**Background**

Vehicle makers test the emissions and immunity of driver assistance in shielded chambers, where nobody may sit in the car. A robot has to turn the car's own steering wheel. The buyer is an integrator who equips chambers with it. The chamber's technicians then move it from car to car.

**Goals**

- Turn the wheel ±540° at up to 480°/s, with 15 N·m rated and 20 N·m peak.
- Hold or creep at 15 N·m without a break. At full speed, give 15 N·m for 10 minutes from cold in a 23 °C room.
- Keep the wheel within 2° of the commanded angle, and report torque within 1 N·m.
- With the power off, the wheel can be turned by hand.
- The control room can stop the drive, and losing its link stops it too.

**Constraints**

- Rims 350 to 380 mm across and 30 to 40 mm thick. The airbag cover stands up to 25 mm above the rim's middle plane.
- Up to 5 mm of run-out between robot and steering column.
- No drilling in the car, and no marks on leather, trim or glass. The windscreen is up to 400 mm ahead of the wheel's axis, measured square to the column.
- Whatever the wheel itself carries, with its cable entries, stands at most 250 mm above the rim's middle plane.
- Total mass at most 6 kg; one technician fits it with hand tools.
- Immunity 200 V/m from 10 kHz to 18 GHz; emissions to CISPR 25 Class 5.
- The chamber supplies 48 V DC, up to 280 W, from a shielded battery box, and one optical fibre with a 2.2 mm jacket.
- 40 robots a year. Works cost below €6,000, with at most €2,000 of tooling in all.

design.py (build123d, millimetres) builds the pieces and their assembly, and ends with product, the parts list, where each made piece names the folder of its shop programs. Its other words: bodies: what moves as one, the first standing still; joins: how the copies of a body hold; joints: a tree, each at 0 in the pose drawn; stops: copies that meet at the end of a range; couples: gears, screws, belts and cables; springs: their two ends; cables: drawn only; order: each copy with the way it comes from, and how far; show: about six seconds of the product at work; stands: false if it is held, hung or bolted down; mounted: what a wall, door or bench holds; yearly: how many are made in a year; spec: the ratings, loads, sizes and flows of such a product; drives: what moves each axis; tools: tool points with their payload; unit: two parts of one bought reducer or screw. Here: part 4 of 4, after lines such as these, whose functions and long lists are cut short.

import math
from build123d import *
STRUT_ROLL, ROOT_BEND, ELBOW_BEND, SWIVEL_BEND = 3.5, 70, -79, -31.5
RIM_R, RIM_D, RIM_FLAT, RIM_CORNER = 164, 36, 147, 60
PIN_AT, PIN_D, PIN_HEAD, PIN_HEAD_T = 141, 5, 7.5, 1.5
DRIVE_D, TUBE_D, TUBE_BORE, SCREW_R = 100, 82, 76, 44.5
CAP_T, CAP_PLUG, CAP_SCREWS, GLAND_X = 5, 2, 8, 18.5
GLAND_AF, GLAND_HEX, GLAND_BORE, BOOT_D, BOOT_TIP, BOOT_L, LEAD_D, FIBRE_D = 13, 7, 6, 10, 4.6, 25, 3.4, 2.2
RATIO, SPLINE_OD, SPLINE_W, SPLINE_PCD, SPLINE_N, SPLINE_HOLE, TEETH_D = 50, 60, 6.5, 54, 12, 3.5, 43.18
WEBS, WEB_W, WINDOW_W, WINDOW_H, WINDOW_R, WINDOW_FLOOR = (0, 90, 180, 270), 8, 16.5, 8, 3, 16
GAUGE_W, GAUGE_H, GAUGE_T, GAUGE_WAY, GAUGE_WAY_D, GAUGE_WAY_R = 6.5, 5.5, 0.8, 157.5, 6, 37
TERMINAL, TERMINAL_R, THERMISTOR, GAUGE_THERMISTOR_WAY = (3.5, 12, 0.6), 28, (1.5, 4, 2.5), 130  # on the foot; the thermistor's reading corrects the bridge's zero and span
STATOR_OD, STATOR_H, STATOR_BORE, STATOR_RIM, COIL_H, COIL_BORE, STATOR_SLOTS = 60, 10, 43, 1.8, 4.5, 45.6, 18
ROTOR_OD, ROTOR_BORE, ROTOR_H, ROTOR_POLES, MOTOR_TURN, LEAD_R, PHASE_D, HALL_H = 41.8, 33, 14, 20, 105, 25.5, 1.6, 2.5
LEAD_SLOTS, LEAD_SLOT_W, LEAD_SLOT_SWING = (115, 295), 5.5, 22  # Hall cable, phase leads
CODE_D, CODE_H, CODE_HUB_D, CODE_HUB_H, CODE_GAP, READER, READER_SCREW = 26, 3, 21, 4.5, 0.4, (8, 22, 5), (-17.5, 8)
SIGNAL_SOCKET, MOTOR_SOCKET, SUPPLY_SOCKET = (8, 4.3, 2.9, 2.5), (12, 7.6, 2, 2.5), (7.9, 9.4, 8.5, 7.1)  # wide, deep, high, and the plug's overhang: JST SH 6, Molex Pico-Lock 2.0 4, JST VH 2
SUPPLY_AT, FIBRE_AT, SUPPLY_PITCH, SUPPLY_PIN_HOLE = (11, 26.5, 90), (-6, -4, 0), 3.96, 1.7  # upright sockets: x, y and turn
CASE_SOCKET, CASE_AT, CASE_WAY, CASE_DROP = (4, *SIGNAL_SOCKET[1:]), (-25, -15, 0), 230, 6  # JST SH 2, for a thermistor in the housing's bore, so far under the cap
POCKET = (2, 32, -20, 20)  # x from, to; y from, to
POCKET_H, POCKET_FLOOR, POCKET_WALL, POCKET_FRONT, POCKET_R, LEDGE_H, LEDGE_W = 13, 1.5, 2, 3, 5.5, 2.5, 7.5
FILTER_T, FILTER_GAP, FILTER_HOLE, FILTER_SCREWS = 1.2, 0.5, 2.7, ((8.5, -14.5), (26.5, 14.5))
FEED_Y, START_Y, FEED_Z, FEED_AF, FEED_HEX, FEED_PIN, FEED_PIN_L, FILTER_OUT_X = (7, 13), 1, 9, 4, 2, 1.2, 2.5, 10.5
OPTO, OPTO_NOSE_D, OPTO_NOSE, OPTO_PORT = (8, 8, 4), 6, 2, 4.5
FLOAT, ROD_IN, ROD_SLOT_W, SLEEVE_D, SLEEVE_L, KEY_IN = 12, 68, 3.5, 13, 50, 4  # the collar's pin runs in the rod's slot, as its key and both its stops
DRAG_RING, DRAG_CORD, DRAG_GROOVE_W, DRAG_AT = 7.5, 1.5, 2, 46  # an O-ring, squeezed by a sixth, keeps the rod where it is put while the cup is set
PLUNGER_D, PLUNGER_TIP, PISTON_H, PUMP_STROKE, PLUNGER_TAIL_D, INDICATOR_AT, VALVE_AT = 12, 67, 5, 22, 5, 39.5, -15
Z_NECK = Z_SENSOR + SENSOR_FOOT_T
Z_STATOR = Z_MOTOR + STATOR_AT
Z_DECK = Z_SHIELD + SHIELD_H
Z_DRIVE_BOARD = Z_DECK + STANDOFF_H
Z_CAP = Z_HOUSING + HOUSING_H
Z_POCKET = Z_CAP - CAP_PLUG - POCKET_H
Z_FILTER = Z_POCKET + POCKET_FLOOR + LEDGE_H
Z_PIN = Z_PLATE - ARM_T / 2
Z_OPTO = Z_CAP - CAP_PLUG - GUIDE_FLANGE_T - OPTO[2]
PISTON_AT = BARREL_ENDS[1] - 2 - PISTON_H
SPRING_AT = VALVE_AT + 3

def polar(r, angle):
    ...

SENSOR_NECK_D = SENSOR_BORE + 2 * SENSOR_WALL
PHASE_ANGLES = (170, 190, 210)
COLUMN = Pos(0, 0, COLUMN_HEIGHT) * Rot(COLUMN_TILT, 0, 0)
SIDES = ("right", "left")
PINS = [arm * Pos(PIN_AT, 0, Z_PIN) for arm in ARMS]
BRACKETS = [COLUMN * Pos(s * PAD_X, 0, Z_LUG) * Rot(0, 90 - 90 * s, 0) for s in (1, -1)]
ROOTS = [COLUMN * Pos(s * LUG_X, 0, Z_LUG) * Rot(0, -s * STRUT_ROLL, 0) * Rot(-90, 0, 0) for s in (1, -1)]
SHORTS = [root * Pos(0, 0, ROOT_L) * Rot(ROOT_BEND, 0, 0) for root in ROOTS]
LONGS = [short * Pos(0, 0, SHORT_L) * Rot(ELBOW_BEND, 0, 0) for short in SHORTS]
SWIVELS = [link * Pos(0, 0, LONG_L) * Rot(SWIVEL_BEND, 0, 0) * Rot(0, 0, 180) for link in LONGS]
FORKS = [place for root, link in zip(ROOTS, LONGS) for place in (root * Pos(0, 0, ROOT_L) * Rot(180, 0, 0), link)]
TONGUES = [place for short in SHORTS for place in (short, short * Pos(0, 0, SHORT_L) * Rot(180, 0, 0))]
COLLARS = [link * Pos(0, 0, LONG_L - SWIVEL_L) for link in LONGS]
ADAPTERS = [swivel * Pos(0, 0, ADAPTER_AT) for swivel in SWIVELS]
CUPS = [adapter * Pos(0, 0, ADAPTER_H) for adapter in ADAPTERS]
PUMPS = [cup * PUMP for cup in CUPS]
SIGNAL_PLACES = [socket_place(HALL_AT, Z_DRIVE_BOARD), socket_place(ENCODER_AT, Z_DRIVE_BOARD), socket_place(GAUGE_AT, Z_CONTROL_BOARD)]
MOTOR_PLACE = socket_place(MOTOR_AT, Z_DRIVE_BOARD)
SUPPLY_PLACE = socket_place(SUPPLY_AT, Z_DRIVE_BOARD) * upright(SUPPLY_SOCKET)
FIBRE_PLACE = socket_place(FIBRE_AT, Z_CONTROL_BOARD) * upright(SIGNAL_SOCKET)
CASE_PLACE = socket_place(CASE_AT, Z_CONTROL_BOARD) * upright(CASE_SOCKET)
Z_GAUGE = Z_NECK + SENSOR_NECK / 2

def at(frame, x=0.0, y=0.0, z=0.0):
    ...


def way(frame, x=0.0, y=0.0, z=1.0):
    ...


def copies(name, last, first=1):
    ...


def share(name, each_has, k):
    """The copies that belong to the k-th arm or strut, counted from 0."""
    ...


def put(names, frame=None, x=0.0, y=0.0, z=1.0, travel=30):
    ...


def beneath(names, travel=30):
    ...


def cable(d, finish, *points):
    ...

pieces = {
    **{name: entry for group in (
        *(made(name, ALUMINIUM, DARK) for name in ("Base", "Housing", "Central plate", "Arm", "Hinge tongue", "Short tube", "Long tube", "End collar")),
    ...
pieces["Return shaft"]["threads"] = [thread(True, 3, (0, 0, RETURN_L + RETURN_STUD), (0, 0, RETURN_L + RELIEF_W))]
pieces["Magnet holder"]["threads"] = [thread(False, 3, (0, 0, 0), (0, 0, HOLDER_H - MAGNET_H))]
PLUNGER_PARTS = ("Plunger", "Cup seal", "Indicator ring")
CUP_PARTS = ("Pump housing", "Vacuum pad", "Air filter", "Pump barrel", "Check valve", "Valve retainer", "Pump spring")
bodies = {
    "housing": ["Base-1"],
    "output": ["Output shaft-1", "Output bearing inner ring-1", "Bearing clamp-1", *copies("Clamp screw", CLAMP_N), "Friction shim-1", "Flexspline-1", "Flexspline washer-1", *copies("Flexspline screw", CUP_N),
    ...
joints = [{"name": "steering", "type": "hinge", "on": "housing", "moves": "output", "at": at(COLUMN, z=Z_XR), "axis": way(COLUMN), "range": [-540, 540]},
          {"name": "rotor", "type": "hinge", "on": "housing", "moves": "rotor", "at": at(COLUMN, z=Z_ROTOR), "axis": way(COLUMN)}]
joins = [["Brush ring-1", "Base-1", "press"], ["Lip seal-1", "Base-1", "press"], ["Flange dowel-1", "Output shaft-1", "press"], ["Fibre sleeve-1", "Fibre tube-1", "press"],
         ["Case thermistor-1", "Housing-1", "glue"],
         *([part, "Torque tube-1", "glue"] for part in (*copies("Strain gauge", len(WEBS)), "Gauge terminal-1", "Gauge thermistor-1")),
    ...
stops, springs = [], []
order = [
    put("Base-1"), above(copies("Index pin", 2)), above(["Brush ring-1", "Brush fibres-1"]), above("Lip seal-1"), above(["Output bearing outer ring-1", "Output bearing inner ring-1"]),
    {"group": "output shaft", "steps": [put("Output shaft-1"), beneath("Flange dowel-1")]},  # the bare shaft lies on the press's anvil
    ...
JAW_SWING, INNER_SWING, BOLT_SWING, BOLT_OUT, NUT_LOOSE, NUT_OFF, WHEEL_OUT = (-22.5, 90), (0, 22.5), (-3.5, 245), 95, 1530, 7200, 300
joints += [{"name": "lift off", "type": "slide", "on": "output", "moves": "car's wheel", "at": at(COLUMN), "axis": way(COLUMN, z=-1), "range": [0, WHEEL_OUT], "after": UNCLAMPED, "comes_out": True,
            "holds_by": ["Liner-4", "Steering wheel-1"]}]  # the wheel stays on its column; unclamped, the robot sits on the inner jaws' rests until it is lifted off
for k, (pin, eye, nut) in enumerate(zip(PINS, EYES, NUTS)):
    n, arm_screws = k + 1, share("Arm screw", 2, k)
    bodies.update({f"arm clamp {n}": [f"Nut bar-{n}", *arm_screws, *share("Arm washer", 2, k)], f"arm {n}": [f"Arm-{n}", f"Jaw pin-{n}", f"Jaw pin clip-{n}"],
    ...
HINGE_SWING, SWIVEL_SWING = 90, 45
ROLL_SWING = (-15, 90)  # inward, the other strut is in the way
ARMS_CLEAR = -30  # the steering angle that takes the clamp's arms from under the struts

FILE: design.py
for k, side in enumerate(SIDES):
    n = k + 1
    root, short, link, swivel, adapter, cup, pump = ROOTS[k], SHORTS[k], LONGS[k], SWIVELS[k], ADAPTERS[k], CUPS[k], PUMPS[k]
    forks, tongues, bolts, fork_pins = (share(name, 2, k) for name in ("Hinge fork", "Hinge tongue", "Hinge screw", "Socket pin"))
    tongue_pins, collar_pin = share("Socket pin", 2, k + len(SIDES)), f"Socket pin-{len(FORKS + TONGUES) + n}"
    bodies.update({f"{side} root": [f"Root stud-{n}", f"Root washer-{n}", f"Root screw-{n}", forks[0], fork_pins[0], bolts[0]],
                   f"{side} short link": [f"Short tube-{n}", *tongues, *tongue_pins],
                   f"{side} long link": [f"Long tube-{n}", forks[1], fork_pins[1], bolts[1], f"End collar-{n}", collar_pin, f"Guide sleeve-{n}"],
                   f"{side} slider": [f"Slide rod-{n}", f"Drag ring-{n}", f"Strut yoke-{n}", f"Swivel pin-{n}"],
                   f"{side} cross": [f"Swivel cross-{n}"],
                   f"{side} cup": [f"Cup adapter-{n}", f"Cup yoke-{n}", f"Adapter set screw-{n}", *share("Adapter screw", 4, k), *share("Pad screw", 6, k), *(f"{part}-{n}" for part in CUP_PARTS)],
                   f"{side} plunger": [f"{part}-{n}" for part in PLUNGER_PARTS]})
    joins += [[f"Root stud-{n}", forks[0], "glue"], *([f"Short tube-{n}", tongue, "glue"] for tongue in tongues), [f"Long tube-{n}", forks[1], "glue"], [f"Long tube-{n}", f"End collar-{n}", "glue"],
              *([pin, socket, "press"] for pin, socket in zip([*fork_pins, *tongue_pins, collar_pin], [*forks, *tongues, f"End collar-{n}"])), [f"Swivel pin-{n}", f"Strut yoke-{n}", "press"]]
    joints += [{"name": f"{side} roll", "type": "hinge", "on": "housing", "moves": f"{side} root", "at": at(root), "axis": way(root, z=1 - 2 * k), "range": list(ROLL_SWING), "holds_by": [f"Root stud-{n}", f"Strut bracket-{n}"]},
               {"name": f"{side} root hinge", "type": "hinge", "on": f"{side} root", "moves": f"{side} short link", "at": at(short), "axis": way(short, 1, 0, 0),
                "range": [-HINGE_SWING - ROOT_BEND, HINGE_SWING - ROOT_BEND], "after": {"lift off": WHEEL_OUT, "steering": ARMS_CLEAR}, "holds_by": [forks[0], tongues[0]]},
               {"name": f"{side} elbow", "type": "hinge", "on": f"{side} short link", "moves": f"{side} long link", "at": at(link), "axis": way(link, 1, 0, 0),
                "range": [-HINGE_SWING - ELBOW_BEND, HINGE_SWING - ELBOW_BEND], "holds_by": [forks[1], tongues[1]]},
               {"name": f"{side} float", "type": "slide", "on": f"{side} long link", "moves": f"{side} slider", "at": at(COLLARS[k], z=-DRAG_AT), "axis": way(link),
                "range": [-FLOAT, FLOAT], "holds_by": [f"Drag ring-{n}", f"Guide sleeve-{n}"]},
               {"name": f"{side} cup tilt", "type": "hinge", "on": f"{side} slider", "moves": f"{side} cross", "at": at(swivel), "axis": way(link, 1, 0, 0),
                "range": [-SWIVEL_SWING - SWIVEL_BEND, SWIVEL_SWING - SWIVEL_BEND], "slack": True},
               {"name": f"{side} cup swing", "type": "hinge", "on": f"{side} cross", "moves": f"{side} cup", "at": at(swivel), "axis": way(swivel, 0, 1, 0),
                "range": [-SWIVEL_SWING, SWIVEL_SWING], "after": {f"{side} cup tilt": -SWIVEL_BEND}, "slack": True},
               {"name": f"{side} pump", "type": "slide", "on": f"{side} cup", "moves": f"{side} plunger", "at": at(pump), "axis": way(pump, z=-1), "range": [0, PUMP_STROKE]}]
    stops += [{"joint": f"{side} pump", "at": 0, "between": [f"Plunger-{n}", f"Pump barrel-{n}"]}, {"joint": f"{side} pump", "at": PUMP_STROKE, "between": [f"Plunger-{n}", f"Valve retainer-{n}"]}]
    stops += [{"joint": f"{side} float", "at": end, "between": [f"Slide rod-{n}", collar_pin]} for end in (-FLOAT, FLOAT)]
    springs += [{"copy": f"Pump spring-{n}", "from": [f"{side} cup", at(pump, z=SPRING_AT)], "to": [f"{side} plunger", at(pump, z=PISTON_AT)]}]
    order += [put(f"Strut bracket-{n}", BRACKETS[k], 1, 0, 0), put(share("Bracket screw", 4, k), BRACKETS[k], 1, 0, 0),
              {"group": f"{side} root", "steps": [put(f"Root stud-{n}"), put(forks[0], root), put(fork_pins[0], root, 1, 0, 0)]},
              put(f"@{side} root", root), put(f"Root washer-{n}", root, z=-1), put(f"Root screw-{n}", root, z=-1),
              {"group": f"{side} short link", "steps": [put(f"Short tube-{n}"), put(tongues[0], short, z=-1), put(tongues[1], short), put(tongue_pins, short, 1, 0, 0)]},
              put(f"@{side} short link", short), put(bolts[0], short, 1, 0, 0),
              {"group": f"{side} rod", "steps": [put(f"Slide rod-{n}"), put(f"Drag ring-{n}", link, z=-1)]},
              {"group": f"{side} long link", "steps": [put(f"Long tube-{n}"), put(forks[1], link, z=-1), put(fork_pins[1], link, 1, 0, 0), put(f"Guide sleeve-{n}", link, travel=60),
                                                       put(f"End collar-{n}", link), put(f"@{side} rod", link, travel=80), put(collar_pin, link, 0, 1, 0)]},
              put(f"@{side} long link", link), put(bolts[1], link, 1, 0, 0),
              put([f"Strut yoke-{n}", f"Swivel cross-{n}", f"Cup yoke-{n}"], link), put(f"Swivel pin-{n}", link, 0, 1, 0),
              {"group": f"{side} cup", "steps": [put([f"{part}-{n}" for part in CUP_PARTS + PLUNGER_PARTS] + share("Pad screw", 6, k)), put(f"Cup adapter-{n}", cup, z=-1),
                                                 put(share("Adapter screw", 4, k), cup, z=-1)]},
              put(f"@{side} cup", cup), put(f"Adapter set screw-{n}", adapter, -1, 0, 0)]

order += [beneath("Steering wheel-1", 90), beneath(copies("Jaw bolt", 3)), *(put(f"Eye pin-{k + 1}", pin, 0, 1, 0, 35) for k, pin in enumerate(PINS)),
          *(put(f"Wing nut-{k + 1}", pin, 1, 0, 0) for k, pin in enumerate(PINS))]

# Rails: 48 V, 6 A at the peak, from a shielded battery outside, whose box has the lead's 5 A slow fuse and the fitter's stop switch and start button.
#   The lead is a screened pair of 0.6 mm2 in ETFE, good for 8 A, with a thin third core for the button.
#   The pair runs through the supply gland, the filter board (6.3 A fuse, suppressor, a ferrite in each lead, 6.8 uH) and two feedthrough capacitors, then in 0.75 mm2 to the drive board's J1.
#   With the drive board's 100 uF the filter cuts off at 6 kHz, and takes 32 dB off the bridges' 40 kHz.
#   12 V 0.3 A and 5 V 0.4 A from the drive board's step-down converters; 3.3 V 0.2 A from its regulator, to the control board through the stacking connector.
# Output angle: the drive board's on-axis sensor over the return shaft's magnet. The drive never seeks the rack's ends: the fitter sets the car's wheels straight and holds the start button for 3 s.
#   That centre and the running count of turns stay in the control board's FRAM without power. If the wheel stands 3 degrees or more from where it was left, the centre must be taught again.
# Torque gauges and their thermistor: the control board's 24-bit bridge converter, J2, the gauge cable. Transceiver: J3, its flat lead. Case thermistor: J4, its own lead. There is no brake and no fan.
# Start: the button shorts the third core to minus; it comes in through the third feedthrough capacitor to the control board's J3. Only its press sets the gate drivers' latch,
#   which every power-up and supply dip clears. The wheel then stands free until the control room's command.
# Stop: the control room's button darkens the fibre. Loss of light then clears that latch, and loss of data cuts the gate drivers' supply, whatever the processor does; it reads both back.
# Duty: can and clamp shed 25 W at 48 C in a room of 23 C. The rated 15 N m, held or crept, make 23 W (windings 19, boards 4) and need no break; so do 5 N m at the top speed.
#   15 N m at the top speed add 45 W in gear and iron: 12 minutes from cold, then a quarter of the time. The controller reports the minutes left, and refuses a run that would outlast them.
#   From 45 C at the case thermistor it slows the sweep and keeps the torque; at 48 C, which is 54 C over the heat pads, or at 100 C in the stator, it ramps the current down.
RISE, FALL = (0, 0, 1), (0, 0, -1)
Z_BOOT = Z_CAP + CAP_T + GLAND_HEX + BOOT_L
Z_COIL = Z_STATOR + STATOR_H + COIL_H
Z_FEED = Z_POCKET + FEED_Z
FEED_OUT, FEED_IN = POCKET[0] - FEED_HEX - FEED_PIN_L, POCKET[0] + POCKET_FRONT + FEED_PIN_L - 1
LOOP_X, LOOP_Y, LEAD_BEND, FLAT_D, WIRE_D = -14, -18, 3 * PHASE_D, 0.7, 0.6
FLAT_BEND, START_X, START_PIN = 3 * FLAT_D, -13, -2.5
Z_TERMINAL, GAUGE_EDGE = Z_NECK + TERMINAL[2], math.degrees(GAUGE_W / SENSOR_NECK_D)
SUPPLY_COLOURS = ("black plastic", "red plastic")


def plug_end(place, size, offset=0.0):
    """Where a lead enters a plug, and its heading there."""
    local = COLUMN.inverse() * place
    return tuple(at(local, offset, size[1] / 2 + size[3], size[2] / 2)), tuple(way(local, 0, -1, 0))


def round_the_rim(place, size, offset=0.0):
    """A lead comes out from under a board, turns up through the notch and goes back into its plug."""
    (x, y, z), (dx, dy, _) = end = plug_end(place, size, offset)
    return [((x, y, z - 2 * LEAD_BEND), (-dx, -dy, 0)), ((x - dx * LEAD_BEND, y - dy * LEAD_BEND, z - LEAD_BEND), RISE), end]


def supply_loop(start_y, offset):
    """Lies over the control board, so that the cap lifts 55 mm before its plug is pulled."""
    (x, y, z), _ = end = plug_end(SUPPLY_PLACE, SUPPLY_SOCKET, offset)
    r, bend = (y - start_y) / 2, 5.2
    return [((FEED_OUT, start_y, Z_FEED), (-1, 0, 0)), ((LOOP_X, start_y, Z_FEED), (-1, 0, 0)), ((LOOP_X - r, start_y + r, Z_FEED + 0.5), (0, 1, 0)), ((LOOP_X, y, Z_FEED + 1.5), (1, 0, 0)),
            ((x - bend, y, z + bend), (1, 0, 0)), end]


def over_and_in(place, size, offset=0.0):
    """A thin lead comes along +y over an upright plug, and turns down into it."""
    (x, y, z), _ = end = plug_end(place, size, offset)
    return [((x, y - FLAT_BEND, z + FLAT_BEND), (0, 1, 0)), end]


def cap_loop(from_x, offset):
    """The slack in a lead from the cap to the transceiver's plug."""
    (x, _, z), _ = plug_end(FIBRE_PLACE, SIGNAL_SOCKET, offset)
    r = (x - from_x) / 2
    return [((from_x, LOOP_Y, Z_FEED), (0, -1, 0)), ((x - r, LOOP_Y - r, (Z_FEED + z) / 2), (1, 0, 0)), ((x, LOOP_Y, z), (0, 1, 0)), *over_and_in(FIBRE_PLACE, SIGNAL_SOCKET, offset)]


def gauge_point(r, z, angle=GAUGE_WAY):
    return (*polar(r, angle), z)


def round_the_neck(angle, r=SENSOR_NECK_D / 2 + GAUGE_T, z=Z_GAUGE, turn=1, rise=0.0):
    """A point of the bridge's wiring, which runs anticlockwise unless turn is -1."""
    return gauge_point(r, z, angle), gauge_point(turn, rise, angle + 90)


cables = [
    cable(LEAD_D, "white plastic", ((GLAND_X - 17, 0, Z_BOOT + 9), (0.5, 0, -1)), ((GLAND_X - 8.5, 0, Z_BOOT + 4.5), (1, 0, -0.3)), ((GLAND_X, 0, Z_BOOT - 1), FALL), ((GLAND_X, 0, Z_FILTER + FILTER_T), FALL)),
    cable(FIBRE_D, "white plastic", ((-GLAND_X - 14, 0, Z_BOOT + 21), (0.6, 0, -1)), ((-GLAND_X, 0, Z_BOOT - 1), FALL), ((-GLAND_X, 0, Z_OPTO + OPTO[2] + OPTO_NOSE - OPTO_PORT), FALL)),
    *(cable(1.3, colour, ((FILTER_OUT_X, y, Z_FILTER + FILTER_T), RISE), ((FEED_IN, y, Z_FEED), (-1, 0, 0))) for y, colour in zip(FEED_Y, SUPPLY_COLOURS)),
    *(cable(1.7, colour, *supply_loop(y, s * SUPPLY_PITCH / 2)) for y, s, colour in zip(FEED_Y, (1, -1), SUPPLY_COLOURS)),
    *(cable(PHASE_D, colour, ((*polar(LEAD_R, MOTOR_TURN + angle), Z_COIL), RISE), ((*polar(LEAD_R, (MOTOR_TURN + angle + LEAD_SLOTS[1]) / 2), Z_DECK - 1), (*polar(0.3, LEAD_SLOTS[1]), 1)),
            *round_the_rim(MOTOR_PLACE, MOTOR_SOCKET, s)) for angle, s, colour in zip(PHASE_ANGLES, (3, 1, -1), ("red plastic", "yellow plastic", "blue plastic"))),
    cable(1.6, "grey plastic", ((*polar(LEAD_R, MOTOR_TURN), Z_COIL + HALL_H), RISE), ((*polar(LEAD_R, MOTOR_TURN + 3), Z_DECK - 0.5), (*polar(0.3, LEAD_SLOTS[0]), 1)), *round_the_rim(SIGNAL_PLACES[0], SIGNAL_SOCKET)),
    cable(1.6, "grey plastic", ((READER_SCREW[0], -READER[1] / 2, Z_DECK + 3.5), (0, -1, 0)), *round_the_rim(SIGNAL_PLACES[1], SIGNAL_SOCKET)),
    cable(1.6, "black plastic", (gauge_point(TERMINAL_R, Z_TERMINAL), gauge_point(1, 1)), (gauge_point(GAUGE_WAY_R - 1.5, Z_GAUGE + 8), RISE),
          (gauge_point(GAUGE_WAY_R - 1.5, Z_DRIVE_BOARD), RISE), *round_the_rim(SIGNAL_PLACES[2], SIGNAL_SOCKET)[1:]),
    *(cable(WIRE_D, "black plastic", *(round_the_neck(web + a) for a in (GAUGE_EDGE, 45, 90 - GAUGE_EDGE))) for web in (WEBS[0], *WEBS[2:])),
    cable(WIRE_D, "black plastic", round_the_neck(WEBS[1] + GAUGE_EDGE), round_the_neck(GAUGE_THERMISTOR_WAY, TERMINAL_R - 2), round_the_neck(GAUGE_WAY - 6, TERMINAL_R - 1, Z_TERMINAL, rise=-1)),
    cable(WIRE_D, "black plastic", round_the_neck(WEBS[2] - GAUGE_EDGE, turn=-1), round_the_neck(GAUGE_WAY + 4, TERMINAL_R - 1, Z_TERMINAL, -1, -1)),
    *(cable(WIRE_D, "black plastic", *(round_the_neck(a, TERMINAL_R + r, Z_TERMINAL) for a in (GAUGE_THERMISTOR_WAY + 4, GAUGE_WAY - 11))) for r in (0.4, 1.2)),
    *(cable(WIRE_D, "black plastic", (gauge_point(TUBE_BORE / 2 - THERMISTOR[0], Z_CAP - CASE_DROP, CASE_WAY + 2 * pin), (0.3, 1, 0)), *over_and_in(CASE_PLACE, CASE_SOCKET, pin)) for pin in (-0.5, 0.5)),
    cable(FLAT_D, "grey plastic", ((-GLAND_X, -OPTO[1] / 2, Z_OPTO + OPTO[2] / 2), (0, -1, 0)), *cap_loop(-GLAND_X, 0)),
    cable(WIRE_D, "yellow plastic", ((GLAND_X, 0, Z_CAP + CAP_T + GLAND_HEX), FALL), ((GLAND_X, 0, Z_CAP - CAP_PLUG), FALL), ((FEED_IN, START_Y, Z_FEED), (-1, 0, 0))),
    cable(WIRE_D, "yellow plastic", ((FEED_OUT, START_Y, Z_FEED), (-1, 0, 0)), ((START_X, FIBRE_AT[1], Z_FEED), (0, -1, 0)), *cap_loop(START_X, START_PIN)),
]

product = {
    "name": "Steering robot for EMC chambers",
    "yearly": 40,
    "pieces": pieces,
    "bodies": bodies,
    "joins": joins,
    "joints": joints,
    "stops": stops,
    "springs": springs,
    "couples": [{"follows": "rotor", "drive": "steering", "ratio": -RATIO, "between": ["Wave generator-1", "Flexspline-1"], "unit": True}],
    "drives": [{"joint": "steering", "by": ["Stator stack-1", "Magnet rotor-1"], "rated": 15, "peak": 20, "speed": 480, "brake": False}],  # the rated torque needs no break; at the top speed it is a 12 minute rating
    "tools": [{"on": f"Outer jaw-{k + 1}", "at": at(pin, RIM_R - PIN_AT, 0, -Z_PIN), "payload_kg": 0.6} for k, pin in enumerate(PINS)],  # a third of the wheel's mass at each grip
    "cables": cables,
    "order": order,
    "show": [*({"move": {"right pump": stroke, "left pump": stroke}, "seconds": 0.3} for stroke in (PUMP_STROKE, 0, PUMP_STROKE)),
             {"move": {"steering": 90}, "seconds": 0.7}, {"move": {"steering": -90}, "seconds": 0.9}, {"move": {"steering": 540}, "seconds": 2}, {"move": {"steering": 0}, "seconds": 1.8}],
    "stands": False,
    "mounted": ["Vacuum pad-1", "Vacuum pad-2", "Steering wheel-1"],
    "spec": {"grams": 5000, "volts": 48, "watts": 280, "loads": [{"joint": "steering", "newton_metres": 20}]},
}
